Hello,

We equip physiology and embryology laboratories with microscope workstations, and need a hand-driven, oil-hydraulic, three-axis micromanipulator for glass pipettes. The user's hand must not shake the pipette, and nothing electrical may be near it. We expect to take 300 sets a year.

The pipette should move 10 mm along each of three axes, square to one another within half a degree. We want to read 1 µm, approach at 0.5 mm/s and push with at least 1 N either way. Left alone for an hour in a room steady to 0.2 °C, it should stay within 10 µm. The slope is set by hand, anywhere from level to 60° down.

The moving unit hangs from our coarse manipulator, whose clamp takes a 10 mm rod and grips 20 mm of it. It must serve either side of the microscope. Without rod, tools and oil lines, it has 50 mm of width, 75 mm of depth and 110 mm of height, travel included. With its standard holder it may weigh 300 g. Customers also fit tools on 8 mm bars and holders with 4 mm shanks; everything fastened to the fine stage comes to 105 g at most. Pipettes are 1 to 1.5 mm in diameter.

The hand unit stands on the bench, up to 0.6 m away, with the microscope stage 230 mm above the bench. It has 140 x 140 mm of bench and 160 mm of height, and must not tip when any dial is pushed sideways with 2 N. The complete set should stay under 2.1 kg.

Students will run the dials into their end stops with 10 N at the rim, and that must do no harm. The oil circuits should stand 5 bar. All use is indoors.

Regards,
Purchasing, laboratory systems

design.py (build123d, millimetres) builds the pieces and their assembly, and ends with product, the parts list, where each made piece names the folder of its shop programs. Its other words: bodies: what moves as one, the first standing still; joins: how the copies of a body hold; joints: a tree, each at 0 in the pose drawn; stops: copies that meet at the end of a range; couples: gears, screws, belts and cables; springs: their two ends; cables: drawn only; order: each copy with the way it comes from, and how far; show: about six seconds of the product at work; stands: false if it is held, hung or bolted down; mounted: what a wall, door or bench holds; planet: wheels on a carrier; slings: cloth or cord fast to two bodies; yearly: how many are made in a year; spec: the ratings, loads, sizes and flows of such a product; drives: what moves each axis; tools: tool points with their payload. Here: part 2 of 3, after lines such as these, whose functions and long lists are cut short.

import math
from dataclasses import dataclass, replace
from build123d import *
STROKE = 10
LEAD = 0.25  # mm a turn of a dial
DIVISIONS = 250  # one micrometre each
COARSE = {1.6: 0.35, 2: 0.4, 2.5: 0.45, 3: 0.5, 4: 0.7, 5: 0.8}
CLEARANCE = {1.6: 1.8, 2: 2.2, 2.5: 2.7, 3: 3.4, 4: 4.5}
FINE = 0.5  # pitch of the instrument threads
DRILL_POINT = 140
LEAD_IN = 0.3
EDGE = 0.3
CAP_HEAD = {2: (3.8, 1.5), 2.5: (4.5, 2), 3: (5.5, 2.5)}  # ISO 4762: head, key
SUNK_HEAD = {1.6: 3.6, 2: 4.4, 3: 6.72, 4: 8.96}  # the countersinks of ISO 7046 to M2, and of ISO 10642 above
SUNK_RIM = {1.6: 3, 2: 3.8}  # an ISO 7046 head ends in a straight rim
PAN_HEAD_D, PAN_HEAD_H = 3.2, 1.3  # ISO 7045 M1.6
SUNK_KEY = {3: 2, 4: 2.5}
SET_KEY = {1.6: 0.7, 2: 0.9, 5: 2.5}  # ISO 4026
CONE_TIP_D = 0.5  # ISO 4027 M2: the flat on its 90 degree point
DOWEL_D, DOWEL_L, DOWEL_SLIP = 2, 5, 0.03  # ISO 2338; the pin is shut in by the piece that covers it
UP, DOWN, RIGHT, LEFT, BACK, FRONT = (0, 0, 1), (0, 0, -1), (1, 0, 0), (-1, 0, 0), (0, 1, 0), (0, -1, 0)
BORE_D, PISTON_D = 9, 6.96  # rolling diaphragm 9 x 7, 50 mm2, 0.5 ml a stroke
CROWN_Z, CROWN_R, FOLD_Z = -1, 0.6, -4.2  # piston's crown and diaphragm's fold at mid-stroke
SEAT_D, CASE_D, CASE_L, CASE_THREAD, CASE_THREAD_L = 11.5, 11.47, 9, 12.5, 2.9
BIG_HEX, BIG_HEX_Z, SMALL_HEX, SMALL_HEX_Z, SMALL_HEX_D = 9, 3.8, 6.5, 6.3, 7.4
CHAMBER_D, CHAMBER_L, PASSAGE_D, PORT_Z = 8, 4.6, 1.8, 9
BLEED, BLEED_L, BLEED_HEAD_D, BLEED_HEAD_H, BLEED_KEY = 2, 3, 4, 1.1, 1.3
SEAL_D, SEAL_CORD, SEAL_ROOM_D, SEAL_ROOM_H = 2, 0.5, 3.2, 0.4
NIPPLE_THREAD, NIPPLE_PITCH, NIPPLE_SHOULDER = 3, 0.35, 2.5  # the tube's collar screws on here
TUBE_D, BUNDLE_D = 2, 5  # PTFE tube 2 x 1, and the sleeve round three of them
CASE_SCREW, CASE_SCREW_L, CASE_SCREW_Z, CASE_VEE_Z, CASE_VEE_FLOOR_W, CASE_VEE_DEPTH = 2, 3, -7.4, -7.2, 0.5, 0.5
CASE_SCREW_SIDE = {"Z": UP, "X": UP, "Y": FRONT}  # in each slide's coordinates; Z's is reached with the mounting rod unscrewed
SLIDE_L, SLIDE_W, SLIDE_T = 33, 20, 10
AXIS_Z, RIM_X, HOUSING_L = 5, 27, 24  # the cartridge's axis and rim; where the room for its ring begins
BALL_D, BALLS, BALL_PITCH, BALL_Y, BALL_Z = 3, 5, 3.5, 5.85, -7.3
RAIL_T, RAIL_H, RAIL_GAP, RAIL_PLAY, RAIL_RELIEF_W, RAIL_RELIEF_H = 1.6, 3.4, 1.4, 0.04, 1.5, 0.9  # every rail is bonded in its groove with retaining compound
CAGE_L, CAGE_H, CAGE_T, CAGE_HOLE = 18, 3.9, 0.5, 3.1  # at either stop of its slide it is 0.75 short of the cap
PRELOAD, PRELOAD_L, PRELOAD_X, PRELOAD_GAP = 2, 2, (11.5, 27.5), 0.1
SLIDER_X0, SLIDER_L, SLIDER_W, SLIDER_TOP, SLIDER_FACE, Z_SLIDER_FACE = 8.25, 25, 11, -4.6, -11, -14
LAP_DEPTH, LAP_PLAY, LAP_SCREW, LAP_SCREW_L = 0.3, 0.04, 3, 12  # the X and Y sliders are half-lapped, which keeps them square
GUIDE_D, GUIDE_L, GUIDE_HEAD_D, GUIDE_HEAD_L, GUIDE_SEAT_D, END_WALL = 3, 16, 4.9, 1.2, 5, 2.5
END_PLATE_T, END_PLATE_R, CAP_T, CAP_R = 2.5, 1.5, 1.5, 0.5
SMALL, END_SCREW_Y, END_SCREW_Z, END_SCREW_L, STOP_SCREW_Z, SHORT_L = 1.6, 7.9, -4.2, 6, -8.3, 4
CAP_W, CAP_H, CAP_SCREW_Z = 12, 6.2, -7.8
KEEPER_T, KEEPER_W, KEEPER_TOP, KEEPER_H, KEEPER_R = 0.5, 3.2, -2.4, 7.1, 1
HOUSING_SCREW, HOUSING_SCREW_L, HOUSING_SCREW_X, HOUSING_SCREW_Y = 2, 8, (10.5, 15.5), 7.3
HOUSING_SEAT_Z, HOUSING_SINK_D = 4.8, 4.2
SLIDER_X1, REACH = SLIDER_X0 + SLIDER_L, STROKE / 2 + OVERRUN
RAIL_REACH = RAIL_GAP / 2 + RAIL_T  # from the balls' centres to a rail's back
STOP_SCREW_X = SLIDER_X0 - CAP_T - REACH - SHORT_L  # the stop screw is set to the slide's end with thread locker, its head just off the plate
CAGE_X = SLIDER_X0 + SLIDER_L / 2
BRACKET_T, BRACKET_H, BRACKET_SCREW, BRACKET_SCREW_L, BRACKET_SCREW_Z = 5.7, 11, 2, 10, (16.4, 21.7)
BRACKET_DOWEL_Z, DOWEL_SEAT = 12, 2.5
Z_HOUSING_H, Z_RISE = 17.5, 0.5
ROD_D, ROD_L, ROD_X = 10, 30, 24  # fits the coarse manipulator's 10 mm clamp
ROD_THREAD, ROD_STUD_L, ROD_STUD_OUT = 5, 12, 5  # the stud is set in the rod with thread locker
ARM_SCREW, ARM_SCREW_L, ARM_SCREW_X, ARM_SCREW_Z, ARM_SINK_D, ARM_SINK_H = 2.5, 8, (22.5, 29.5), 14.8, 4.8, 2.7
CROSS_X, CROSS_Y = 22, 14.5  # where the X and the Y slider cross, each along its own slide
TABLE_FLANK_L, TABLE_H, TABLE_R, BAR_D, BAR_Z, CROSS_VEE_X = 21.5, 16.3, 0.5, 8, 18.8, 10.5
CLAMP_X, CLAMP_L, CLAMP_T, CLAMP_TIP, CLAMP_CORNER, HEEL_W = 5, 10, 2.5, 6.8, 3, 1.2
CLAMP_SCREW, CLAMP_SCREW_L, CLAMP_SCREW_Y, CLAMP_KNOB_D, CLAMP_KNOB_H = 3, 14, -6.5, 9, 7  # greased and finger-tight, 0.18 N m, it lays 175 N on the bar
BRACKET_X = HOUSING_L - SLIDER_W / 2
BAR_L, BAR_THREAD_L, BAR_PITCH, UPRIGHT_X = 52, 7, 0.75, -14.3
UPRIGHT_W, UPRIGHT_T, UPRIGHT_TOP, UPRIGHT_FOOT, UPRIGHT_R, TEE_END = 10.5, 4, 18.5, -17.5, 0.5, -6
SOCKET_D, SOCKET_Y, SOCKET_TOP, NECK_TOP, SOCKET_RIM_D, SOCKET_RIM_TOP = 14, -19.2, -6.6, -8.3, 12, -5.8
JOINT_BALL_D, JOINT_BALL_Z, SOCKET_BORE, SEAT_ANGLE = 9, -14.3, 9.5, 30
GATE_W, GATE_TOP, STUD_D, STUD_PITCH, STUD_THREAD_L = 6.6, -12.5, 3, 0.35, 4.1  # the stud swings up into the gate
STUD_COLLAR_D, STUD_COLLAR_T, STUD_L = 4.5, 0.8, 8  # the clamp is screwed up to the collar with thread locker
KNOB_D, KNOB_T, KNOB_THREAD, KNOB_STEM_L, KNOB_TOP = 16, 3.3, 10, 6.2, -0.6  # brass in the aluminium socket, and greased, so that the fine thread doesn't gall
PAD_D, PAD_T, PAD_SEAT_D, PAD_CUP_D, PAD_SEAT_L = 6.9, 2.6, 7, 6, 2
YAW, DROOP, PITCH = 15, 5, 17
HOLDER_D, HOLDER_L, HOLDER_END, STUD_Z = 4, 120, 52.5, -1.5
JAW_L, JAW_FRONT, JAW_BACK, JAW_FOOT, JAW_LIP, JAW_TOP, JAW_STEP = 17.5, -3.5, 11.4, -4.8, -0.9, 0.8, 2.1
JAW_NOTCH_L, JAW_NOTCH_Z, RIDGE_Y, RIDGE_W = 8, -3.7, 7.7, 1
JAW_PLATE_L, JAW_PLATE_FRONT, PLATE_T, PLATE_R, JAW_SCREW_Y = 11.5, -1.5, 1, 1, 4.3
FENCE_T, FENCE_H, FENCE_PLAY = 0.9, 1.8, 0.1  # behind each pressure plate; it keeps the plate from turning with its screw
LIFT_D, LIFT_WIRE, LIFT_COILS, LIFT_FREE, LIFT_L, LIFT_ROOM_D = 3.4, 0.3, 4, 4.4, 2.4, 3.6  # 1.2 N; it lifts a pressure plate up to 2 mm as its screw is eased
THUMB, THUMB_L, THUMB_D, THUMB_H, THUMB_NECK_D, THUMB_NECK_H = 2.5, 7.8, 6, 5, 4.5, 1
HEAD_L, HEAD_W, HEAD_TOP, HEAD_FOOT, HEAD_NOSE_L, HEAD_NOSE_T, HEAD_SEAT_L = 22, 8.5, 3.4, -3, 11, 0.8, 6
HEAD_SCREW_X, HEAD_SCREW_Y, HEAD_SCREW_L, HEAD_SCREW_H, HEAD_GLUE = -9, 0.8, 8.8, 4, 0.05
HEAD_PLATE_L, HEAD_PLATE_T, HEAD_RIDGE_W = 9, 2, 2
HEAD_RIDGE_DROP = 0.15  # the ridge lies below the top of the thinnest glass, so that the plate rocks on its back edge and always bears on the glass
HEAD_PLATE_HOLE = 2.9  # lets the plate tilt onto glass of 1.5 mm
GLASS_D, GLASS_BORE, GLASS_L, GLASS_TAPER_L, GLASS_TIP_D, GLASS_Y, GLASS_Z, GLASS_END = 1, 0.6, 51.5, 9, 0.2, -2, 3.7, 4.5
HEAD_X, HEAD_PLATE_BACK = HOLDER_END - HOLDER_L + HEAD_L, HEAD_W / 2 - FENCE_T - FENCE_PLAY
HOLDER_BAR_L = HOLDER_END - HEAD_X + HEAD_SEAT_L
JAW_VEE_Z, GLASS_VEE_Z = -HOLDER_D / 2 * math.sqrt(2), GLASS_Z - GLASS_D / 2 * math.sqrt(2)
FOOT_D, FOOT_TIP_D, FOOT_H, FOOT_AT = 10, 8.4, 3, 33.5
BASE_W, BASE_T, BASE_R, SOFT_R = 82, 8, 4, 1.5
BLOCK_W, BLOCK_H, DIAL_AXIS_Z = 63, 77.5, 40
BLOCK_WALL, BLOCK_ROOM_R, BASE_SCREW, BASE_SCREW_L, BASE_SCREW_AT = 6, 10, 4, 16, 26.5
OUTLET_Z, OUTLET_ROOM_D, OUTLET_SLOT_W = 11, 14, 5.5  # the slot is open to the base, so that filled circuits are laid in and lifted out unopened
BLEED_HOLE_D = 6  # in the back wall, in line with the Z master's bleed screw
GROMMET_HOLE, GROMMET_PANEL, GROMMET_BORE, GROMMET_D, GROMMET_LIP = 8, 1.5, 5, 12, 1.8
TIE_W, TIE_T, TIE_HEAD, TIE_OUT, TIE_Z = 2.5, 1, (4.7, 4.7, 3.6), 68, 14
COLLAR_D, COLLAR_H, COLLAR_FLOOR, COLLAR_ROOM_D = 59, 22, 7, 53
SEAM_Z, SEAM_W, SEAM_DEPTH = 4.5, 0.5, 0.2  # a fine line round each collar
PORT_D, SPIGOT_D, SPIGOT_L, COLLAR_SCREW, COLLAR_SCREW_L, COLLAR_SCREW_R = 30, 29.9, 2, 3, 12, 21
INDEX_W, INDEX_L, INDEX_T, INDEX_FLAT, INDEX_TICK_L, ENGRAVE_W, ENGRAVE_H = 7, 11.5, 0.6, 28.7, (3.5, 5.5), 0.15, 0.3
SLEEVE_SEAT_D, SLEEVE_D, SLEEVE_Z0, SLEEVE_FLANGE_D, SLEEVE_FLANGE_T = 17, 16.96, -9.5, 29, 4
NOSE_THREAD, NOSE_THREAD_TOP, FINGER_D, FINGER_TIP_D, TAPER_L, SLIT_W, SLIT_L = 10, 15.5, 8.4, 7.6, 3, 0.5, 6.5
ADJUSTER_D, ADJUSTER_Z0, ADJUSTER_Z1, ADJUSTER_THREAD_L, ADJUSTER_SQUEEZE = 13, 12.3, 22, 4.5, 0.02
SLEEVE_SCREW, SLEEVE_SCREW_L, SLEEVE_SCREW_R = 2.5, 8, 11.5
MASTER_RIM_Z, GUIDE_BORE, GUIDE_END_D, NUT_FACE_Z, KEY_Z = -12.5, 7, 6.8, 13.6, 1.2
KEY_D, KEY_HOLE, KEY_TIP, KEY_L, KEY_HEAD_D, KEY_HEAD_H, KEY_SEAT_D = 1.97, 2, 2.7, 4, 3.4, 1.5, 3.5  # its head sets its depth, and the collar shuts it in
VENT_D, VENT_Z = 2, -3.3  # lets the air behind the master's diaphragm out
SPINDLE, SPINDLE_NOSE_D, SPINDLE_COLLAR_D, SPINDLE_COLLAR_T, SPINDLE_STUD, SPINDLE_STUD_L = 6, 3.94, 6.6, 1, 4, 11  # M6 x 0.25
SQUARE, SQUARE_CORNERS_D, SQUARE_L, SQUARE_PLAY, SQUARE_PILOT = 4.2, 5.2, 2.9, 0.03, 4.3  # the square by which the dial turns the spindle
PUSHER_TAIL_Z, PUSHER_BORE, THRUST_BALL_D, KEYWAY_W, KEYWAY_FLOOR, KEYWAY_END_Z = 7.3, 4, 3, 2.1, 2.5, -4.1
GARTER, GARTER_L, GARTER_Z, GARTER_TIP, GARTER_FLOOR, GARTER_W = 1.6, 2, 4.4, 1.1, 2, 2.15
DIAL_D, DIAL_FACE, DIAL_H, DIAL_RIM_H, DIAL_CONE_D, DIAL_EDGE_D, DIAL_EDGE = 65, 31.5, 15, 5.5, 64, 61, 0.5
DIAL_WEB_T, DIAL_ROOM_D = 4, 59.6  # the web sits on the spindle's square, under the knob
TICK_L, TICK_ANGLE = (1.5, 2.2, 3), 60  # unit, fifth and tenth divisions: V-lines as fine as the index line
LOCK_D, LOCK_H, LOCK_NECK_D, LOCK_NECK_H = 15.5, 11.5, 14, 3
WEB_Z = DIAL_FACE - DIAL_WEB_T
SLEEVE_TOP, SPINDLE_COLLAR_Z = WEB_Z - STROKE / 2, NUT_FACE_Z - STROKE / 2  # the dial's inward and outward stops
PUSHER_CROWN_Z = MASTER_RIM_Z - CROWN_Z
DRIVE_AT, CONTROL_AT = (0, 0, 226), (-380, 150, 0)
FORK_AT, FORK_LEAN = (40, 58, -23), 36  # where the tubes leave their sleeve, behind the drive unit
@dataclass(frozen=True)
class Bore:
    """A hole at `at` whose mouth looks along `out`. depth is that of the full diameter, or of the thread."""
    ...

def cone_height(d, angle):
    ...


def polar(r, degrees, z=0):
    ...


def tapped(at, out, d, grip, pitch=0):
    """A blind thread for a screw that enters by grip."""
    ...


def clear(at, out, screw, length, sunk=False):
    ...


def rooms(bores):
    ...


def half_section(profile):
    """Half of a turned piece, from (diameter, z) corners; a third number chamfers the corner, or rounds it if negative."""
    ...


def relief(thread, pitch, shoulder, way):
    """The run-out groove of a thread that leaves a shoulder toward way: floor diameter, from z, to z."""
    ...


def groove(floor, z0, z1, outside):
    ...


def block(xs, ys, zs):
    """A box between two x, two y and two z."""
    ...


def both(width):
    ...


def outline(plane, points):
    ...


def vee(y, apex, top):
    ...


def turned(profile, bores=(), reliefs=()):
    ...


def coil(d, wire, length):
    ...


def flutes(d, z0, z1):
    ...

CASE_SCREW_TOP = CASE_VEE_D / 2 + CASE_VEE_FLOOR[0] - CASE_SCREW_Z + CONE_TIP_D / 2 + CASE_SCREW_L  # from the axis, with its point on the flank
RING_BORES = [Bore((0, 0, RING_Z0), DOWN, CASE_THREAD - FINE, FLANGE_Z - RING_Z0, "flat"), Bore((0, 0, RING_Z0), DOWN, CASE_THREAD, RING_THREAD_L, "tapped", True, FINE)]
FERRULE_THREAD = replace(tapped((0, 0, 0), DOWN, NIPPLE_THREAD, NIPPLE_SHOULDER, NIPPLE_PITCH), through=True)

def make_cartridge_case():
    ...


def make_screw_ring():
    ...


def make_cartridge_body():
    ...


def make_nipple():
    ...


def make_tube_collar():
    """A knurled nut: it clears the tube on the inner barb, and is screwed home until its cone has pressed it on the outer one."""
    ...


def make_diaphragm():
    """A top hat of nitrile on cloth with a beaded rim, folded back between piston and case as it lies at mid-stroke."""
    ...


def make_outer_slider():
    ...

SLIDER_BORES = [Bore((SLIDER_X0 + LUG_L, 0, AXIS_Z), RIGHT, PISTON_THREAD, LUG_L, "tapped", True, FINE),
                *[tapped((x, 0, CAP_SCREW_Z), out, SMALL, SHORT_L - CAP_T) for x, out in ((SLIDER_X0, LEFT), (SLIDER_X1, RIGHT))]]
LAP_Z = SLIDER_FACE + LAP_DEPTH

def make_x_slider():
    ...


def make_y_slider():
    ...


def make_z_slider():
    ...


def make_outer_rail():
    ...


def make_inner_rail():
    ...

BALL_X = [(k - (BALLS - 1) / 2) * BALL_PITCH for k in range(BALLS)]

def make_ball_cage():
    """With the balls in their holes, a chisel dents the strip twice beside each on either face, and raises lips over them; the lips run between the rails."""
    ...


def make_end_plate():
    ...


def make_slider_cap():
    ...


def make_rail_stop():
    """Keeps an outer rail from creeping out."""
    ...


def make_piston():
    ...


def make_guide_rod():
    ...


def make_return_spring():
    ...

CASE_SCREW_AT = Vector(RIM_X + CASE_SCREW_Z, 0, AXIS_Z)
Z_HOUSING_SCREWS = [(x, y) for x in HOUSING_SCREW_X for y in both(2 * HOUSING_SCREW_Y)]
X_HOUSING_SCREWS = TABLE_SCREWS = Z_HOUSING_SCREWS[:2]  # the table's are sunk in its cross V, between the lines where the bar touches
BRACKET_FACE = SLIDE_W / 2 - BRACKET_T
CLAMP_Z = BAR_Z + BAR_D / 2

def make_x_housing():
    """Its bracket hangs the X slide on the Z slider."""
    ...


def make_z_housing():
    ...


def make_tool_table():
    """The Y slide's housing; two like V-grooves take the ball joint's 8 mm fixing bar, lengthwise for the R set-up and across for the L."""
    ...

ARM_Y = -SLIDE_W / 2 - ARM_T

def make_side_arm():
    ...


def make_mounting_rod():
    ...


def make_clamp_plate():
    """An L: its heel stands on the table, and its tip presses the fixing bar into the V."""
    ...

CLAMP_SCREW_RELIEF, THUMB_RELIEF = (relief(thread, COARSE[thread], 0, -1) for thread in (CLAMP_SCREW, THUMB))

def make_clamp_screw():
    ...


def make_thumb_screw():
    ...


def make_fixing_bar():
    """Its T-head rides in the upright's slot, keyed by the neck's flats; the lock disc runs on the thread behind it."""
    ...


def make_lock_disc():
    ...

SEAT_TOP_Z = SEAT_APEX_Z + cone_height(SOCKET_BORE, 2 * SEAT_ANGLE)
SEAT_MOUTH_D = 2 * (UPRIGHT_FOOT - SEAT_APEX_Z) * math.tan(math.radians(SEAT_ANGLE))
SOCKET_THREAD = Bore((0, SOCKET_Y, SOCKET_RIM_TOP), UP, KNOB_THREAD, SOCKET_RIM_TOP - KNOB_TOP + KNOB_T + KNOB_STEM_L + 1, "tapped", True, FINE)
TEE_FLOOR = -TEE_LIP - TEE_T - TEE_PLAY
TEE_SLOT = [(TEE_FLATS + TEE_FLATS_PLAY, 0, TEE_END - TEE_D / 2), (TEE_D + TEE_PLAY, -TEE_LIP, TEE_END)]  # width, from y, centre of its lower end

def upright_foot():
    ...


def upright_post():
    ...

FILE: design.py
def make_upright():
    """The upright, its neck and the ball's socket in one piece."""
    with BuildPart() as upright:
        extrude(upright_foot(), NECK_TOP - UPRIGHT_FOOT, dir=UP)
        add(upright_post())
        with Locations((0, SOCKET_Y)):
            add(turned([(0, NECK_TOP), (SOCKET_D, NECK_TOP), (SOCKET_D, SOCKET_TOP, EDGE), (SOCKET_RIM_D, SOCKET_TOP), (SOCKET_RIM_D, SOCKET_RIM_TOP, EDGE), (0, SOCKET_RIM_TOP)]))
        seat = half_section([(0, SOCKET_TOP), (SOCKET_BORE, SOCKET_TOP), (SOCKET_BORE, SEAT_TOP_Z), (SEAT_MOUTH_D, UPRIGHT_FOOT), (0, UPRIGHT_FOOT)])
        revolve(Pos(0, SOCKET_Y) * seat, Axis((0, SOCKET_Y, 0), UP), mode=Mode.SUBTRACT)
        add(SOCKET_THREAD.room(), mode=Mode.SUBTRACT)
        add(block(both(GATE_W), (SOCKET_Y - SOCKET_D, SOCKET_Y), (UPRIGHT_FOOT, GATE_TOP)), mode=Mode.SUBTRACT)
        for width, y0, end in TEE_SLOT:  # open at the top, where the bar's head goes in
            with BuildSketch(Plane.XZ.offset(-y0)):
                with Locations((0, UPRIGHT_TOP)):
                    SlotCenterToCenter(2 * (UPRIGHT_TOP - end), width, rotation=90)
            extrude(amount=y0 - TEE_FLOOR, mode=Mode.SUBTRACT)
    return upright.part


STUD_SHANK = [(0, 0), (STUD_D, 0), (STUD_D, STUD_L - STUD_COLLAR_T), (STUD_COLLAR_D, STUD_L - STUD_COLLAR_T), (STUD_COLLAR_D, STUD_L), (STUD_D, STUD_L),
              (STUD_D, STUD_L + STUD_THREAD_L, EDGE), (0, STUD_L + STUD_THREAD_L)]
STUD_RELIEF = relief(STUD_D, STUD_PITCH, STUD_L, 1)


def make_ball_stud():
    with BuildPart() as stud:
        add(turned(STUD_SHANK, reliefs=[STUD_RELIEF]))
        Sphere(JOINT_BALL_D / 2)
    return stud.part


PAD_CUP_H = cone_height(PAD_CUP_D, 120)
PAD_Z = JOINT_BALL_Z + JOINT_BALL_D / 2 / math.sin(math.radians(60)) - PAD_CUP_H
PAD_PROFILE = [(0, PAD_CUP_H), (PAD_CUP_D, 0), (PAD_D, 0), (PAD_D, PAD_T, LEAD_IN), (0, PAD_T)]
KNOB_Z = PAD_Z + PAD_T - PAD_SEAT_L
KNOB_PROFILE = [(0, 0), (KNOB_THREAD, 0, EDGE), (KNOB_THREAD, KNOB_STEM_L), (KNOB_D, KNOB_STEM_L, EDGE), (KNOB_D, KNOB_STEM_L + KNOB_T, EDGE), (0, KNOB_STEM_L + KNOB_T)]
KNOB_BORES = [Bore((0, 0, 0), DOWN, PAD_SEAT_D, PAD_SEAT_L, "flat", mouth=PAD_SEAT_D + 2 * LEAD_IN)]


def make_pressure_pad():
    return turned(PAD_PROFILE)


def make_lock_knob():
    with BuildPart() as knob:
        add(turned(KNOB_PROFILE, KNOB_BORES))
        add(flutes(KNOB_D, KNOB_STEM_L, KNOB_STEM_L + KNOB_T), mode=Mode.SUBTRACT)
    return knob.part


# ---- Bar clamp and pipette holder
RIDGE_Z = HOLDER_D / 2
JAW_SECTION = [(JAW_FRONT, JAW_FOOT), (JAW_BACK, JAW_FOOT), (JAW_BACK, JAW_TOP), (JAW_STEP, JAW_TOP), (JAW_STEP, JAW_LIP), (JAW_FRONT, JAW_LIP)]
JAW_BORES = [Bore((0, JAW_SCREW_Y, JAW_TOP), UP, THUMB, JAW_TOP - JAW_NOTCH_Z, "tapped", True),
             replace(tapped((0, JAW_BACK, STUD_Z), BACK, STUD_D, STUD_THREAD_L, STUD_PITCH), blunt=True),
             Bore((0, JAW_SCREW_Y, JAW_TOP), UP, LIFT_ROOM_D, LIFT_L - RIDGE_Z + JAW_TOP, "flat")]


def fulcrum(xs, back, width, floor, top):
    """The ridge that a pressure plate rocks on, and the fence behind the plate's back edge: the corners of two blocks."""
    fence = back + FENCE_PLAY
    return [(xs, (back - width, fence + FENCE_T), (floor, top)), (xs, (fence, fence + FENCE_T), (top, top + FENCE_H))]


JAW_FULCRUM = fulcrum(both(JAW_PLATE_L), RIDGE_Y, RIDGE_W, JAW_TOP, RIDGE_Z)


def make_bar_clamp():
    with BuildPart() as jaw:
        extrude(outline(Plane.YZ, JAW_SECTION), JAW_L / 2, both=True)
        add([block(*corners) for corners in JAW_FULCRUM])
        extrude(outline(Plane.YZ, vee(0, JAW_VEE_Z, JAW_LIP)), JAW_L / 2, both=True, mode=Mode.SUBTRACT)  # takes the 4 mm holder bar
        add(block(both(JAW_NOTCH_L), (JAW_FRONT, JAW_BACK), (JAW_FOOT, JAW_NOTCH_Z)), mode=Mode.SUBTRACT)
        for room in rooms(JAW_BORES):
            add(room, mode=Mode.SUBTRACT)
    return jaw.part


def pressure_plate(length, front, back, screw_y, thickness, hole):
    with BuildPart() as plate:
        with BuildSketch():
            with Locations((0, (front + back) / 2)):
                RectangleRounded(length, back - front, PLATE_R)
            with Locations((0, screw_y)):
                Circle(hole / 2, mode=Mode.SUBTRACT)
        extrude(amount=thickness)
    return plate.part


def make_bar_plate():
    return pressure_plate(JAW_PLATE_L, JAW_PLATE_FRONT, RIDGE_Y, JAW_SCREW_Y, PLATE_T, CLEARANCE[THUMB])


def make_pipette_plate():
    """Clear polycarbonate, tough enough to stand under its screw for good."""
    return pressure_plate(HEAD_PLATE_L, GLASS_Y - 1.5 * GLASS_D, HEAD_PLATE_BACK, HEAD_SCREW_Y, HEAD_PLATE_T, HEAD_PLATE_HOLE)


HEAD_SCREW_PROFILE = [(0, -HEAD_SCREW_L), (THUMB, -HEAD_SCREW_L, EDGE), (THUMB, 0), (THUMB_D, 0, 0.2), (THUMB_D, HEAD_SCREW_H, DIAL_EDGE), (0, HEAD_SCREW_H)]


def make_pipette_screw():
    return turned(HEAD_SCREW_PROFILE, reliefs=[THUMB_RELIEF])


def make_lifting_spring():
    return coil(LIFT_D, LIFT_WIRE, LIFT_L)


HOLDER_PROFILE = [(0, 0), (HOLDER_D, 0, LEAD_IN), (HOLDER_D, HOLDER_BAR_L, EDGE), (0, HOLDER_BAR_L)]
GLASS_TOP = GLASS_Z + GLASS_D / 2
HEAD_RIDGE_Z, HEAD_PLATE_TILT = GLASS_TOP - HEAD_RIDGE_DROP, math.degrees(math.atan2(HEAD_RIDGE_DROP, HEAD_PLATE_BACK - GLASS_Y))
HEAD_SIDE = [(0, HEAD_FOOT), (0, HEAD_TOP), (-HEAD_L, HEAD_TOP), (-HEAD_L, HEAD_TOP - HEAD_NOSE_T), (HEAD_NOSE_L - HEAD_L, HEAD_FOOT)]
HEAD_BORES = [Bore((0, 0, 0), RIGHT, HOLDER_D + HEAD_GLUE, HEAD_SEAT_L, "flat", mouth=HOLDER_D + 2 * LEAD_IN),
              Bore((HEAD_SCREW_X, HEAD_SCREW_Y, HEAD_TOP), UP, THUMB, HEAD_TOP - HEAD_FOOT, "tapped", True),
              Bore((HEAD_SCREW_X, HEAD_SCREW_Y, HEAD_RIDGE_Z), UP, LIFT_ROOM_D, LIFT_L, "flat")]
HEAD_FULCRUM = fulcrum([HEAD_SCREW_X + x for x in both(HEAD_PLATE_L)], HEAD_PLATE_BACK, HEAD_RIDGE_W, HEAD_TOP, HEAD_RIDGE_Z)


def make_holder_bar():
    return turned(HOLDER_PROFILE)


def make_pipette_head():
    with BuildPart() as head:
        extrude(outline(Plane.XZ, HEAD_SIDE), HEAD_W / 2, both=True)
        add([block(*corners) for corners in HEAD_FULCRUM])
        extrude(outline(Plane.YZ, vee(GLASS_Y, GLASS_VEE_Z, HEAD_TOP)), HEAD_L, dir=LEFT, mode=Mode.SUBTRACT)  # takes glass of 1 to 1.5 mm
        for room in rooms(HEAD_BORES):
            add(room, mode=Mode.SUBTRACT)
    return head.part


def make_pipette():
    shank = GLASS_L - GLASS_TAPER_L
    return turned([(GLASS_BORE, 0), (GLASS_D, 0), (GLASS_D, shank), (GLASS_TIP_D, GLASS_L), (GLASS_TIP_D / 2, GLASS_L), (GLASS_BORE, shank)])


# ---- Control unit
BASE_SCREWS = [(x, y) for x in both(2 * BASE_SCREW_AT) for y in both(2 * BASE_SCREW_AT)]
BASE_BORES = [clear((x, y, 0), DOWN, BASE_SCREW, BASE_T, sunk=True) for x, y in BASE_SCREWS]
THIRDS = (90, 210, 330)
# The block's three dial faces; each plane's y points to the index plate.
DIAL_FACES = {"Z": Plane((0, 0, BLOCK_H), x_dir=(-1, -1, 0), z_dir=UP), "X": Plane((BLOCK_W / 2, 0, DIAL_AXIS_Z), x_dir=BACK, z_dir=RIGHT),
              "Y": Plane((0, -BLOCK_W / 2, DIAL_AXIS_Z), x_dir=RIGHT, z_dir=FRONT)}
BLOCK_BORES = [*[tapped((x, y, 0), DOWN, BASE_SCREW, BASE_SCREW_L - BASE_T) for x, y in BASE_SCREWS],
               *[Bore(tuple(face.origin), tuple(face.z_dir), PORT_D, BLOCK_WALL, "milled", True, mouth=PORT_D + 2 * LEAD_IN) for face in DIAL_FACES.values()],
               *[Bore(tuple(face.from_local_coords(polar(COLLAR_SCREW_R, a))), tuple(face.z_dir), COLLAR_SCREW, BLOCK_WALL + 2, "tapped", True)
                 for face in DIAL_FACES.values() for a in THIRDS],
               Bore((0, BLOCK_W / 2, OUTLET_Z), BACK, OUTLET_ROOM_D, BLOCK_WALL - GROMMET_PANEL, "milled"),
               Bore((0, BLOCK_W / 2, OUTLET_Z), BACK, GROMMET_HOLE, BLOCK_WALL, through=True),
               Bore((0, BLOCK_W / 2, BLOCK_H + MASTER_RIM_Z - PORT_Z), BACK, BLEED_HOLE_D, BLOCK_WALL, through=True)]


def make_base_plate():
    with BuildPart() as base:
        with BuildSketch():
            RectangleRounded(BASE_W, BASE_W, BASE_R)
        extrude(amount=BASE_T)
        fillet(base.edges().group_by(Axis.Z)[-1], SOFT_R)
        add(rooms(BASE_BORES), mode=Mode.SUBTRACT)
    return base.part


def make_control_block():
    with BuildPart() as piece:
        Box(BLOCK_W, BLOCK_W, BLOCK_H, align=(Align.CENTER, Align.CENTER, Align.MIN))
        fillet(piece.edges() - piece.edges().group_by(Axis.Z)[0], SOFT_R)
        with BuildSketch():
            RectangleRounded(BLOCK_W - 2 * BLOCK_WALL, BLOCK_W - 2 * BLOCK_WALL, BLOCK_ROOM_R)
        extrude(amount=BLOCK_H - BLOCK_WALL, mode=Mode.SUBTRACT)
        add(block(both(OUTLET_SLOT_W), (BLOCK_W / 2 - BLOCK_WALL, BLOCK_W / 2), (0, OUTLET_Z)), mode=Mode.SUBTRACT)
        for room in rooms(BLOCK_BORES):
            add(room, mode=Mode.SUBTRACT)
    return piece.part


COLLAR_PROFILE = [(SLEEVE_SEAT_D, -SPIGOT_L), (SPIGOT_D, -SPIGOT_L, DIAL_EDGE), (SPIGOT_D, 0), (COLLAR_D, 0, EDGE), (COLLAR_D, COLLAR_H, EDGE),
                  (COLLAR_ROOM_D, COLLAR_H, EDGE), (COLLAR_ROOM_D, COLLAR_FLOOR), (SLEEVE_SEAT_D, COLLAR_FLOOR, LEAD_IN)]
COLLAR_BORES = [*[clear(polar(COLLAR_SCREW_R, a, COLLAR_FLOOR), UP, COLLAR_SCREW, COLLAR_FLOOR) for a in THIRDS],
                *[tapped(polar(SLEEVE_SCREW_R, -a, COLLAR_FLOOR), UP, SLEEVE_SCREW, SLEEVE_SCREW_L - SLEEVE_FLANGE_T) for a in THIRDS]]
COLLAR_SEAM, INDEX_Z = (COLLAR_D - 2 * SEAM_DEPTH, SEAM_Z, SEAM_Z + SEAM_W), COLLAR_H - INDEX_L


def make_collar():
    with BuildPart() as collar:
        revolve(half_section(COLLAR_PROFILE), Axis.Z)
        revolve(groove(*COLLAR_SEAM, COLLAR_D), Axis.Z, mode=Mode.SUBTRACT)
        add(block(both(COLLAR_D), (INDEX_FLAT, COLLAR_D), (INDEX_Z, COLLAR_H)), mode=Mode.SUBTRACT)  # the index plate's seat
        add(rooms(COLLAR_BORES), mode=Mode.SUBTRACT)
    return collar.part


INDEX_ZERO = DIAL_FACE - DIAL_H - STROKE / 2 - INDEX_Z
INDEX_LINES = [*[((-INDEX_TICK_L[k % 5 == 0] / 2, INDEX_ZERO + k), (INDEX_TICK_L[k % 5 == 0] / 2, INDEX_ZERO + k)) for k in range(STROKE + 1)],
               ((0, INDEX_ZERO), (0, INDEX_ZERO + STROKE))]


def make_index_plate():
    """The dial's edge uncovers one line a millimetre, and its ticks are read against the middle line."""
    with BuildPart() as plate:
        Box(INDEX_W, INDEX_L, INDEX_T, align=(Align.CENTER, Align.MIN, Align.MIN))
        with BuildSketch(Plane.XY.offset(INDEX_T)):
            for (x0, y0), (x1, y1) in INDEX_LINES:
                with Locations(((x0 + x1) / 2, (y0 + y1) / 2)):
                    Rectangle(x1 - x0 + ENGRAVE_W, y1 - y0 + ENGRAVE_W)
        extrude(amount=-ENGRAVE_H, mode=Mode.SUBTRACT)
    return plate.part


SLEEVE_FLANGE_Z, TAPER_Z = COLLAR_FLOOR + SLEEVE_FLANGE_T, SLEEVE_TOP - TAPER_L
SLEEVE_PROFILE = [(0, SLEEVE_Z0), (SLEEVE_D, SLEEVE_Z0, DIAL_EDGE), (SLEEVE_D, COLLAR_FLOOR), (SLEEVE_FLANGE_D, COLLAR_FLOOR, EDGE), (SLEEVE_FLANGE_D, SLEEVE_FLANGE_Z, EDGE),
                  (NOSE_THREAD, SLEEVE_FLANGE_Z), (NOSE_THREAD, NOSE_THREAD_TOP, EDGE), (FINGER_D, NOSE_THREAD_TOP), (FINGER_D, TAPER_Z), (FINGER_TIP_D, SLEEVE_TOP), (0, SLEEVE_TOP)]
NOSE_RELIEF = relief(NOSE_THREAD, FINE, SLEEVE_FLANGE_Z, 1)
SLEEVE_MOUTH = (0, 0, SLEEVE_Z0)
SLEEVE_BORES = [Bore(SLEEVE_MOUTH, DOWN, SPINDLE, SLEEVE_TOP - SLEEVE_Z0, "tapped", True, LEAD),
                Bore(SLEEVE_MOUTH, DOWN, GUIDE_END_D, NUT_FACE_Z - SLEEVE_Z0, "flat"),
                Bore(SLEEVE_MOUTH, DOWN, GUIDE_BORE, NUT_FACE_Z - SLEEVE_Z0 - 0.6, "reamed", True),
                Bore(SLEEVE_MOUTH, DOWN, SEAT_D, MASTER_RIM_Z + CASE_L - SLEEVE_Z0, "milled", mouth=SEAT_D + 2 * LEAD_IN)]
SLEEVE_HOLES = [*[clear(polar(SLEEVE_SCREW_R, -a, SLEEVE_FLANGE_Z), UP, SLEEVE_SCREW, SLEEVE_FLANGE_T) for a in THIRDS],
                Bore((SLEEVE_D / 2, 0, KEY_Z), RIGHT, KEY_SEAT_D, SLEEVE_D / 2 - KEY_TIP - KEY_L, "flat"),
                Bore((SLEEVE_D / 2, 0, KEY_Z), RIGHT, KEY_HOLE, (SLEEVE_D - GUIDE_BORE) / 2 + 0.5, "reamed", True),
                Bore((-SLEEVE_D / 2, 0, VENT_Z), LEFT, VENT_D, (SLEEVE_D - GUIDE_BORE) / 2 + 0.5, through=True),
                Bore((SLEEVE_D / 2, 0, MASTER_RIM_Z - CASE_SCREW_Z), RIGHT, CASE_SCREW, (SLEEVE_D - SEAT_D) / 2 + 0.2, "tapped", True)]


def make_sleeve():
    """The spindle's slit nut, the pusher's guide and the cartridge's seat, all in line."""
    with BuildPart() as sleeve:
        add(turned(SLEEVE_PROFILE, SLEEVE_BORES + SLEEVE_HOLES, [NOSE_RELIEF]))
        with BuildSketch(Plane.XY.offset(SLEEVE_TOP)):
            Rectangle(NOSE_THREAD, SLIT_W)
            Rectangle(SLIT_W, NOSE_THREAD)
        extrude(amount=-SLIT_L, mode=Mode.SUBTRACT)
    return sleeve.part


ADJUSTER_TOP_BORE = FINGER_D - (FINGER_D - FINGER_TIP_D) * (ADJUSTER_Z1 - TAPER_Z) / TAPER_L - ADJUSTER_SQUEEZE
ADJUSTER_PROFILE = [(NOSE_THREAD - FINE, ADJUSTER_Z0), (ADJUSTER_D, ADJUSTER_Z0, EDGE), (ADJUSTER_D, ADJUSTER_Z1, EDGE), (ADJUSTER_TOP_BORE, ADJUSTER_Z1),
                    (FINGER_D - ADJUSTER_SQUEEZE, TAPER_Z), (NOSE_THREAD - FINE, TAPER_Z)]
ADJUSTER_THREAD = Bore((0, 0, ADJUSTER_Z0), DOWN, NOSE_THREAD, ADJUSTER_THREAD_L, "tapped", True, FINE)


def make_adjusting_ring():
    """Knurled; screwed down the sleeve's nose, its cone closes the nut's four fingers on the spindle."""
    return turned(ADJUSTER_PROFILE, [ADJUSTER_THREAD])


KEY_PROFILE = [(0, 0), (KEY_D, 0, 0.1), (KEY_D, KEY_L), (KEY_HEAD_D, KEY_L), (KEY_HEAD_D, KEY_L + KEY_HEAD_H), (0, KEY_L + KEY_HEAD_H)]


def make_key_pin():
    return turned(KEY_PROFILE)


SPINDLE_PROFILE = [(0, 0), (SPINDLE_NOSE_D, 0, LEAD_IN), (SPINDLE_NOSE_D, SPINDLE_COLLAR_Z - SPINDLE_COLLAR_T), (SPINDLE_COLLAR_D, SPINDLE_COLLAR_Z - SPINDLE_COLLAR_T),
                   (SPINDLE_COLLAR_D, SPINDLE_COLLAR_Z), (SPINDLE, SPINDLE_COLLAR_Z), (SPINDLE, WEB_Z, 0.15), (SQUARE_CORNERS_D, WEB_Z),
                   (SQUARE_CORNERS_D, WEB_Z + SQUARE_L, LEAD_IN), (SPINDLE_STUD, WEB_Z + SQUARE_L), (SPINDLE_STUD, WEB_Z + SPINDLE_STUD_L, EDGE), (0, WEB_Z + SPINDLE_STUD_L)]
SPINDLE_RELIEFS = [relief(SPINDLE, LEAD, SPINDLE_COLLAR_Z, 1), relief(SPINDLE_STUD, FINE, WEB_Z + SQUARE_L, 1), (GARTER_FLOOR, *(GARTER_Z + z for z in both(GARTER_W)))]


def make_spindle():
    with BuildPart() as spindle:
        add(turned(SPINDLE_PROFILE, reliefs=SPINDLE_RELIEFS))
        with BuildSketch(Plane.XY.offset(WEB_Z)):
            Circle(SPINDLE)
            Rectangle(SQUARE, SQUARE, mode=Mode.SUBTRACT)
        extrude(amount=SQUARE_L, mode=Mode.SUBTRACT)
    return spindle.part


THRUST_APEX_Z = -THRUST_BALL_D / 2 * (1 + 1 / math.sin(math.radians(DRILL_POINT / 2)))
PUSHER_PROFILE = [(0, PUSHER_CROWN_Z), (PISTON_D, PUSHER_CROWN_Z, -CROWN_R), (PISTON_D, PUSHER_TAIL_Z, LEAD_IN), (0, PUSHER_TAIL_Z)]
PUSHER_BORES = [Bore((0, 0, PUSHER_TAIL_Z), UP, PUSHER_BORE, PUSHER_TAIL_Z - THRUST_APEX_Z - cone_height(PUSHER_BORE - 0.2, DRILL_POINT) - 0.6, "reamed",
                     mouth=PUSHER_BORE + 2 * LEAD_IN)]
GARTER_HOLE = Bore((-PISTON_D / 2, 0, GARTER_Z), LEFT, GARTER, (PISTON_D - PUSHER_BORE) / 2 + 0.4, "tapped", True)


def make_pusher():
    """The master piston; its keyway keeps the spindle's turning from the diaphragm."""
    with BuildPart() as pusher:
        add(turned(PUSHER_PROFILE, [*PUSHER_BORES, GARTER_HOLE]))
        with BuildSketch(Plane.YZ.offset(KEYWAY_FLOOR)):
            with Locations((0, PUSHER_TAIL_Z)):
                SlotCenterToCenter(2 * (PUSHER_TAIL_Z - KEYWAY_END_Z), KEYWAY_W, rotation=90)
        extrude(amount=PISTON_D, mode=Mode.SUBTRACT)
    return pusher.part


DIAL_RIM_Z = DIAL_H - DIAL_RIM_H

DIAL_PROFILE = [(DIAL_ROOM_D, 0), (DIAL_EDGE_D, 0), (DIAL_CONE_D, DIAL_RIM_Z), (DIAL_D, DIAL_RIM_Z, EDGE), (DIAL_D, DIAL_H, DIAL_EDGE), (0, DIAL_H),
                (0, DIAL_H - DIAL_WEB_T), (DIAL_ROOM_D, DIAL_H - DIAL_WEB_T)]
DIAL_BORES = [Bore((0, 0, DIAL_H), UP, SQUARE_PILOT, DIAL_WEB_T, through=True)]
DIAL_SLOPE = (DIAL_CONE_D - DIAL_EDGE_D) / 2 / DIAL_RIM_Z
TICK_DEPTH = cone_height(ENGRAVE_W, TICK_ANGLE)
TICKS = [TICK_L[(k % 5 == 0) + (k % 10 == 0)] for k in range(10)]  # ten divisions, which repeat all round


def make_dial():
    """A drum that slides over its collar as it is screwed in; the rim is knurled."""
    with BuildPart(mode=Mode.PRIVATE) as ten:
        for k, length in enumerate(TICKS):
            angle = 360 * k / DIVISIONS
            line = [(DIAL_EDGE_D / 2 - TICK_DEPTH, 0), *[(DIAL_EDGE_D / 2 + TICK_DEPTH, y) for y in both(2 * ENGRAVE_W)]]
            extrude(outline(Plane.XY.rotated((0, 0, angle)), line), amount=length * math.hypot(1, DIAL_SLOPE), dir=polar(DIAL_SLOPE, angle, 1))
    with BuildPart() as dial:
        add(turned(DIAL_PROFILE, DIAL_BORES))
        add(block(*[both(SQUARE + SQUARE_PLAY)] * 2, (0, DIAL_H)), mode=Mode.SUBTRACT)
        with PolarLocations(0, DIVISIONS // len(TICKS)):
            add(ten.part, mode=Mode.SUBTRACT)
    return dial.part


LOCK_PROFILE = [(0, 0), (LOCK_NECK_D, 0, EDGE), (LOCK_NECK_D, LOCK_NECK_H), (LOCK_D, LOCK_NECK_H, EDGE), (LOCK_D, LOCK_H, DIAL_EDGE), (0, LOCK_H)]
LOCK_BORES = [tapped((0, 0, 0), DOWN, SPINDLE_STUD, SPINDLE_STUD_L - DIAL_WEB_T, FINE)]


def make_dial_knob():
    """Holds the dial on its square. It is knurled for running the spindle through its stroke, and so is set with thread locker: over 1 N m to undo."""
    return turned(LOCK_PROFILE, LOCK_BORES)


# ---- Standard parts
def screw(d, length, head, key=0, key_depth=0, tip=0):
    """A shank under a head profile, with a hexagon socket, or a cross recess if no key is given."""
    top, wide = max(corner[1] for corner in head), max(corner[0] for corner in head)
    with BuildPart() as piece:
        revolve(half_section([(0, -length), (d, -length, (d - tip) / 2 if tip else 0.1 * d), *head, (0, top)]), Axis.Z)
        with BuildSketch(Plane.XY.offset(top)):
            if key:
                RegularPolygon(key / 2, 6, major_radius=False)
            else:
                Rectangle(0.55 * wide, 0.13 * wide)
                Rectangle(0.13 * wide, 0.55 * wide)
        extrude(amount=-(key_depth or 0.35 * d), mode=Mode.SUBTRACT)
    return piece.part


def make_cap_screw(d, length):
    head, key = CAP_HEAD[d]
    return screw(d, length, [(d, 0), (head, 0), (head, d, 0.1 * d)], key, 0.55 * d)


def make_sunk_screw(d, length):
    rim = SUNK_RIM.get(d, SUNK_HEAD[d])
    head = dict.fromkeys([(d, (d - SUNK_HEAD[d]) / 2), (rim, (rim - SUNK_HEAD[d]) / 2), (rim, 0)])
    return screw(d, length, list(head), SUNK_KEY.get(d, 0), (0.44 if d in SUNK_KEY else 0.25) * d)


def make_pan_screw(length):
    return screw(SMALL, length, [(SMALL, 0), (PAN_HEAD_D, 0), (PAN_HEAD_D, PAN_HEAD_H, -0.6 * PAN_HEAD_H)])


def make_set_screw(d, length, tip=0):
    return screw(d, length, [(d, 0)], SET_KEY[d], 0.39 * length, tip)


def make_bleed_screw():
    return screw(BLEED, BLEED_L, [(BLEED, 0), (BLEED_HEAD_D, 0), (BLEED_HEAD_D, BLEED_HEAD_H, -BLEED_HEAD_H / 2)], BLEED_KEY)


def make_bleed_seal():
    with BuildPart() as seal:
        Torus((SEAL_D + SEAL_CORD) / 2, SEAL_CORD / 2)
    return seal.part


def make_dowel():
    return turned([(0, 0), (DOWEL_D, 0, 0.2), (DOWEL_D, DOWEL_L, 0.2), (0, DOWEL_L)])


def make_ball(d):
    with BuildPart() as ball:
        Sphere(d / 2)
    return ball.part


def make_foot():
    return turned([(0, -FOOT_H), (FOOT_TIP_D, -FOOT_H), (FOOT_D, 0), (0, 0)])


def make_grommet():
    z0, z1, soft = -GROMMET_PANEL - GROMMET_LIP, GROMMET_LIP, -0.4 * GROMMET_LIP
    return turned([(GROMMET_BORE, z0, soft / 2), (GROMMET_D, z0, soft), (GROMMET_D, -GROMMET_PANEL, soft), (GROMMET_HOLE, -GROMMET_PANEL), (GROMMET_HOLE, 0),
                   (GROMMET_D, 0, soft), (GROMMET_D, z1, soft), (GROMMET_BORE, z1, soft / 2)])


def make_cable_tie():
    with BuildPart() as tie:
        with Locations((BUNDLE_D / 2 + TIE_HEAD[2] / 2, 0, 0)):
            Box(*TIE_HEAD[::-1])
        fillet(tie.edges(), TIE_T / 2)
        Cylinder(BUNDLE_D / 2 + TIE_T, TIE_W)
        Cylinder(BUNDLE_D / 2, TIE_HEAD[0], mode=Mode.SUBTRACT)
    return tie.part


# ---- Places
def facing(at, out, x_dir=None):
    return Plane(at, x_dir=x_dir, z_dir=out).location


def point(place, *local):
    return [round(v, 3) for v in (place * Pos(*local)).position]


def way(place, *local):
    return [round(v, 4) for v in (place * Pos(*local)).position - place.position]


AXES = ("Z", "X", "Y")
DRIVE, CONTROL = Pos(*DRIVE_AT), Pos(*CONTROL_AT)
SLIDES = {"Z": DRIVE * facing((BRACKET_X, SLIDE_W / 2 - Z_SLIDER_FACE, Z_RISE), BACK, UP), "X": DRIVE, "Y": DRIVE * facing((CROSS_X, -CROSS_Y, 2 * LAP_Z), DOWN, BACK)}
ALONG = {axis: slide * facing((0, 0, AXIS_Z), RIGHT, BACK) for axis, slide in SLIDES.items()}  # on each piston's axis
BLOCK = CONTROL * Pos(0, 0, FOOT_H + BASE_T)
DIALS = {axis: BLOCK * DIAL_FACES[axis].location for axis in AXES}
# Which way each nipple points. Opposite it, the X and Y masters' bleed screws look at the block's open bottom, and the Z master's at its hole in the back wall.
SLAVE_TURN, MASTER_TURN, RING_TURN = {"Z": 130, "X": -20, "Y": 135}, {"Z": -45, "X": -70, "Y": -110}, -35
SLAVES = [ALONG[axis] * Pos(0, 0, RIM_X) * Rot(0, 0, SLAVE_TURN[axis]) for axis in AXES]
MASTERS = [DIALS[axis] * Pos(0, 0, MASTER_RIM_Z) * Rot(180, 0, 0) * Rot(0, 0, MASTER_TURN[axis]) for axis in AXES]
CARTRIDGES = SLAVES + MASTERS
NIPPLES = [cartridge * facing((SMALL_HEX / 2, 0, PORT_Z), RIGHT, UP) for cartridge in CARTRIDGES]
BLEEDERS = [cartridge * facing((-SMALL_HEX / 2, 0, PORT_Z), LEFT, UP) for cartridge in CARTRIDGES]
ROWS = [(slide, side) for slide in SLIDES.values() for side in (1, -1)]
JOINT = Pos(point(SLIDES["Y"], UPRIGHT_X, 0, BAR_Z))
BALL = JOINT * Pos(0, SOCKET_Y, JOINT_BALL_Z) * Rot(0, 0, YAW) * Rot(DROOP, 0, 0) * Rot(0, -PITCH, 0)
HOLDER = BALL * Pos(0, -STUD_L - JAW_BACK, -STUD_Z)
HEAD = HOLDER * Pos(HEAD_X, 0, 0)
OUTLET = BLOCK * facing((0, BLOCK_W / 2 - BLOCK_WALL + GROMMET_PANEL, OUTLET_Z), BACK, LEFT)
FORK = DRIVE * facing(FORK_AT, UP, RIGHT) * Rot(0, -FORK_LEAN, 0)
TIES = [OUTLET * Pos(0, 0, -GROMMET_PANEL - GROMMET_LIP - TIE_HEAD[0] / 2 - TIE_T), CONTROL * facing((0, BLOCK_W / 2 + TIE_OUT, TIE_Z), BACK, RIGHT), FORK * Pos(0, 0, -TIE_W) * Rot(0, 0, 120)]

if __name__ == "__main__":
    outer_slider, outer_rail, inner_rail, ball_cage, ball = make_outer_slider(), make_outer_rail(), make_inner_rail(), make_ball_cage(), make_ball(BALL_D)
    end_plate, slider_cap, rail_stop = make_end_plate(), make_slider_cap(), make_rail_stop()
    piston, guide_rod, return_spring = make_piston(), make_guide_rod(), make_return_spring()
    case, diaphragm, body, ring = make_cartridge_case(), make_diaphragm(), make_cartridge_body(), make_screw_ring()
    nipple, tube_collar, bleed_screw, bleed_seal = make_nipple(), make_tube_collar(), make_bleed_screw(), make_bleed_seal()
    collar, index_plate, sleeve, spindle, pusher = make_collar(), make_index_plate(), make_sleeve(), make_spindle(), make_pusher()
    dial, dial_knob, thrust_ball, key_pin, adjusting_ring = make_dial(), make_dial_knob(), make_ball(THRUST_BALL_D), make_key_pin(), make_adjusting_ring()
    end_screw, short_screw, cap_screw = make_pan_screw(END_SCREW_L), make_pan_screw(SHORT_L), make_sunk_screw(SMALL, SHORT_L)
    preload_screw, case_screw, garter_screw = make_set_screw(PRELOAD, PRELOAD_L), make_set_screw(CASE_SCREW, CASE_SCREW_L, CONE_TIP_D), make_set_screw(GARTER, GARTER_L)
    housing_screw, arm_screw = make_cap_screw(HOUSING_SCREW, HOUSING_SCREW_L), make_cap_screw(ARM_SCREW, ARM_SCREW_L)
    collar_screw, sleeve_screw = make_cap_screw(COLLAR_SCREW, COLLAR_SCREW_L), make_cap_screw(SLEEVE_SCREW, SLEEVE_SCREW_L)
    bracket_screw, base_screw = make_sunk_screw(BRACKET_SCREW, BRACKET_SCREW_L), make_sunk_screw(BASE_SCREW, BASE_SCREW_L)
    foot, cable_tie, lifting_spring = make_foot(), make_cable_tie(), make_lifting_spring()
    Z, X, Y = SLIDES.values()
    slider_ends = ((SLIDER_X0, LEFT), (SLIDER_X1, RIGHT))

    assembly = Compound(children=[
        CONTROL * Pos(0, 0, FOOT_H) * make_base_plate(),  # Base plate-1
        *[CONTROL * Pos(x, y, FOOT_H) * foot for x in both(2 * FOOT_AT) for y in both(2 * FOOT_AT)],  # Foot
        *[CONTROL * facing((x, y, FOOT_H), DOWN) * base_screw for x, y in BASE_SCREWS],  # Base screw
        BLOCK * make_control_block(),  # Control block-1
        OUTLET * make_grommet(),  # Grommet-1
        *[place * cable_tie for place in TIES],  # Cable tie
        *[place * collar for place in DIALS.values()],  # Collar
        *[place * Pos(polar(COLLAR_SCREW_R, a, COLLAR_FLOOR)) * collar_screw for place in DIALS.values() for a in THIRDS],  # Collar screw
        *[place * facing((0, INDEX_FLAT, INDEX_Z), BACK, LEFT) * index_plate for place in DIALS.values()],  # Index plate
        *[place * sleeve for place in DIALS.values()],  # Sleeve
        *[place * Pos(polar(SLEEVE_SCREW_R, -a, SLEEVE_FLANGE_Z)) * sleeve_screw for place in DIALS.values() for a in THIRDS],  # Sleeve screw
        *[place * spindle for place in DIALS.values()],  # Spindle
        *[place * Pos(0, 0, -THRUST_BALL_D / 2) * thrust_ball for place in DIALS.values()],  # Thrust ball
        *[place * pusher for place in DIALS.values()],  # Pusher
        *[place * facing((-GARTER_TIP - GARTER_L, 0, GARTER_Z), LEFT) * garter_screw for place in DIALS.values()],  # Garter screw
        *[place * facing((KEY_TIP, 0, KEY_Z), RIGHT) * key_pin for place in DIALS.values()],  # Key pin
        *[place * adjusting_ring for place in DIALS.values()],  # Adjusting ring
        *[place * Pos(0, 0, DIAL_FACE - DIAL_H) * Rot(0, 0, 90) * dial for place in DIALS.values()],  # Dial
        *[place * Pos(0, 0, DIAL_FACE) * dial_knob for place in DIALS.values()],  # Dial knob
        *[place * case for place in CARTRIDGES],  # Cartridge case
        *[place * diaphragm for place in CARTRIDGES],  # Diaphragm
        *[place * body for place in CARTRIDGES],  # Cartridge body
        *[place * Rot(0, 0, RING_TURN) * ring for place in CARTRIDGES],  # Screw ring
        *[place * nipple for place in NIPPLES],  # Nipple
        *[place * tube_collar for place in NIPPLES],  # Tube collar
        *[place * Pos(0, 0, -SEAL_ROOM_H / 2) * bleed_seal for place in BLEEDERS],  # Bleed seal
        *[place * bleed_screw for place in BLEEDERS],  # Bleed screw
        *[slide * facing(CASE_SCREW_AT, CASE_SCREW_SIDE[axis]) * Pos(0, 0, CASE_SCREW_TOP) * case_screw for axis, slide in SLIDES.items()],  # Case screw
        *[place * facing((CASE_SCREW_TOP, 0, MASTER_RIM_Z - CASE_SCREW_Z), RIGHT) * case_screw for place in DIALS.values()],  # Case screw
        *[slide * outer_slider for slide in SLIDES.values()],  # Outer slider
        Z * make_z_slider(),  # Z slider-1
        X * make_x_slider(),  # X slider-1
        Y * make_y_slider(),  # Y slider-1
        X * Pos(CROSS_X, 0, SLIDER_TOP) * make_sunk_screw(LAP_SCREW, LAP_SCREW_L),  # Lap screw-1
        *[slide * facing((0, side * (BALL_Y + RAIL_GAP / 2), BALL_Z), (0, -side, 0), RIGHT) * outer_rail for slide, side in ROWS],  # Outer rail
        *[slide * facing((SLIDER_X0, side * (BALL_Y - RAIL_GAP / 2), BALL_Z), (0, side, 0), RIGHT) * inner_rail for slide, side in ROWS],  # Inner rail
        *[slide * facing((CAGE_X, side * BALL_Y - CAGE_T / 2, BALL_Z), BACK, RIGHT) * ball_cage for slide, side in ROWS],  # Ball cage
        *[slide * Pos(CAGE_X + x, side * BALL_Y, BALL_Z) * ball for slide, side in ROWS for x in BALL_X],  # Ball
        *[slide * facing((x, BALL_Y + RAIL_REACH + PRELOAD_L, BALL_Z), BACK) * preload_screw for slide in SLIDES.values() for x in PRELOAD_X],  # Preload screw
        *[slide * facing((0, 0, 0), LEFT, FRONT) * end_plate for slide in SLIDES.values()],  # End plate
        *[slide * facing((-END_PLATE_T, side * END_SCREW_Y, END_SCREW_Z), LEFT) * end_screw for slide, side in ROWS],  # End plate screw
        *[slide * facing((STOP_SCREW_X, 0, STOP_SCREW_Z), LEFT) * short_screw for slide in SLIDES.values()],  # Stop screw
        *[slide * facing((SLIDE_L, side * END_SCREW_Y, 0), RIGHT, BACK) * rail_stop for slide, side in ROWS],  # Rail stop
        *[slide * facing((SLIDE_L + KEEPER_T, side * END_SCREW_Y, END_SCREW_Z), RIGHT) * short_screw for slide, side in ROWS],  # Rail stop screw
        *[slide * facing((x, 0, CAP_SCREW_Z), out, BACK) * slider_cap for slide in SLIDES.values() for x, out in slider_ends],  # Slider cap
        *[slide * facing((x, 0, CAP_SCREW_Z), out, BACK) * Pos(0, 0, CAP_T) * cap_screw for slide in SLIDES.values() for x, out in slider_ends],  # Slider cap screw
        *[place * Pos(0, 0, SLIDER_X0) * piston for place in ALONG.values()],  # Piston
        *[place * Pos(0, 0, END_WALL) * return_spring for place in ALONG.values()],  # Return spring
        *[place * Pos(0, 0, END_WALL) * guide_rod for place in ALONG.values()],  # Guide rod
        Z * make_z_housing(),  # Z housing-1
        X * make_x_housing(),  # X housing-1
        Y * make_tool_table(),  # Tool table-1
        *[slide * Pos(x, y, HOUSING_SEAT_Z) * housing_screw for slide, screws in ((Z, Z_HOUSING_SCREWS), (X, X_HOUSING_SCREWS), (Y, TABLE_SCREWS)) for x, y in screws],  # Housing screw
        X * facing((BRACKET_X, SLIDE_W / 2 - DOWEL_SEAT, BRACKET_DOWEL_Z), BACK) * make_dowel(),  # Bracket dowel-1
        *[X * facing((BRACKET_X, BRACKET_FACE, z), FRONT, UP) * bracket_screw for z in BRACKET_SCREW_Z],  # Bracket screw
        Z * make_side_arm(),  # Side arm-1
        *[Z * facing((x, ARM_Y + ARM_SINK_H, ARM_SCREW_Z), FRONT) * arm_screw for x in ARM_SCREW_X],  # Arm screw
        Z * Pos(ROD_X, 0, Z_HOUSING_H) * make_mounting_rod(),  # Mounting rod-1
        Z * facing((ROD_X, 0, Z_HOUSING_H - ROD_STUD_OUT), DOWN) * make_set_screw(ROD_THREAD, ROD_STUD_L),  # Rod stud-1
        Y * Pos(CLAMP_X, 0, CLAMP_Z) * make_clamp_plate(),  # Clamp plate-1
        Y * Pos(CLAMP_X, CLAMP_SCREW_Y, CLAMP_Z + CLAMP_T) * make_clamp_screw(),  # Clamp screw-1
        JOINT * facing((0, 0, 0), BACK, UP) * make_fixing_bar(),  # Fixing bar-1
        JOINT * facing((0, 0, 0), BACK) * make_lock_disc(),  # Lock disc-1
        JOINT * make_upright(),  # Upright-1
        JOINT * Pos(0, SOCKET_Y, PAD_Z) * make_pressure_pad(),  # Pressure pad-1
        JOINT * Pos(0, SOCKET_Y, KNOB_Z) * make_lock_knob(),  # Lock knob-1
        BALL * facing((0, 0, 0), FRONT, RIGHT) * make_ball_stud(),  # Ball stud-1
        HOLDER * make_bar_clamp(),  # Bar clamp-1
        HOLDER * Pos(0, JAW_SCREW_Y, RIDGE_Z - LIFT_L) * lifting_spring,  # Lifting spring-1
        HOLDER * Pos(0, 0, RIDGE_Z) * make_bar_plate(),  # Bar plate-1
        HOLDER * Pos(0, JAW_SCREW_Y, RIDGE_Z + PLATE_T) * make_thumb_screw(),  # Thumb screw-1
        HEAD * facing((-HEAD_SEAT_L, 0, 0), RIGHT) * make_holder_bar(),  # Holder bar-1
        HEAD * make_pipette_head(),  # Pipette head-1
        HEAD * facing((GLASS_END, GLASS_Y, GLASS_Z), LEFT) * make_pipette(),  # Pipette-1
        HEAD * Pos(HEAD_SCREW_X, HEAD_SCREW_Y, HEAD_RIDGE_Z - LIFT_L) * lifting_spring,  # Lifting spring-2
        HEAD * Pos(HEAD_SCREW_X, HEAD_PLATE_BACK, HEAD_RIDGE_Z) * Rot(-HEAD_PLATE_TILT, 0, 0) * Pos(0, -HEAD_PLATE_BACK, 0) * make_pipette_plate(),  # Pipette plate-1
        HEAD * Pos(HEAD_SCREW_X, HEAD_SCREW_Y, GLASS_TOP + HEAD_PLATE_T) * make_pipette_screw(),  # Pipette screw-1
    ])


# ---- The product
def made(name, material, finish, **more):
    return {name: {"folder": name.lower().replace(" ", "_"), "material": material, "finish": finish, **more}}


def thread(male, d, pitch, start, end):
    return {"male": male, "d": d, "pitch": pitch, "from": list(start), "to": list(end)}


def outer_thread(d, pitch, z0, z1):
    return thread(True, d, pitch, (0, 0, z0), (0, 0, z1))


def inner_thread(bore):
    return thread(False, bore.d, bore.lead, bore.at, [a - bore.depth * o for a, o in zip(bore.at, bore.out)])


def sunk_iso7046(d, length):
    return {"bought": f"countersunk cross-recess screw ISO 7046 M{d}x{length}", "material": "steel", "finish": BLACK_STEEL, "grams": 0.1,
            "threads": [outer_thread(d, COARSE[d], (d - SUNK_HEAD[d]) / 2, -length)]}


ALUMINIUM, BRASS, STAINLESS = "aluminium 6061-T6", "brass C360", "stainless steel 303"
TOUGH_STEEL = "alloy steel 42CrMo4"  # bar that is sold hardened and tempered
BLACK, BLACK_STEEL, CREAM, SATIN = "#2c2c2f anodised", "blackened steel", "#d9d4c7 paint", "#cfc9bd paint"
LUG_THREADS = [inner_thread(SLIDER_BORES[0])]
PIECES = {
    **made("Base plate", "mild steel S235", CREAM), **made("Control block", ALUMINIUM, CREAM), **made("Collar", ALUMINIUM, "#171617 anodised"),
    **made("Index plate", "aluminium 5052-H32", "aluminium"),
    **made("Sleeve", "phosphor bronze", "bronze", threads=[thread(False, SPINDLE, LEAD, (0, 0, SLEEVE_TOP), (0, 0, NUT_FACE_Z)), outer_thread(NOSE_THREAD, FINE, NOSE_RELIEF[2], NOSE_THREAD_TOP)]),
    **made("Spindle", TOUGH_STEEL, BLACK_STEEL,
           threads=[outer_thread(SPINDLE, LEAD, SPINDLE_RELIEFS[0][2], WEB_Z), outer_thread(SPINDLE_STUD, FINE, SPINDLE_RELIEFS[1][2], WEB_Z + SPINDLE_STUD_L)]),
    **made("Pusher", BRASS, "brass"), **made("Dial", BRASS, "chrome"),
    **made("Dial knob", BRASS, "chrome", threads=[inner_thread(LOCK_BORES[0])]),
    **made("Cartridge case", ALUMINIUM, BLACK, threads=[outer_thread(CASE_THREAD, FINE, -CASE_THREAD_L, 0)]),
    **made("Screw ring", ALUMINIUM, BLACK, threads=[inner_thread(RING_BORES[1])]),
    **made("Cartridge body", BRASS, "nickel"), **made("Nipple", BRASS, "nickel", threads=[outer_thread(NIPPLE_THREAD, NIPPLE_PITCH, 0, NIPPLE_SHOULDER)]),
    **made("Tube collar", BRASS, "nickel", threads=[inner_thread(FERRULE_THREAD)]),
    **made("Outer slider", ALUMINIUM, BLACK), **made("Z slider", ALUMINIUM, BLACK, threads=LUG_THREADS),
    **made("X slider", ALUMINIUM, BLACK, threads=LUG_THREADS), **made("Y slider", ALUMINIUM, BLACK, threads=LUG_THREADS),
    **made("Outer rail", "bearing steel 100Cr6", "steel"), **made("Inner rail", "bearing steel 100Cr6", "steel"), **made("Ball cage", "brass C260", "brass", set=True),
    **made("End plate", "aluminium 5052-H32", BLACK), **made("Slider cap", "aluminium 5052-H32", BLACK), **made("Rail stop", "steel DC01", BLACK_STEEL),
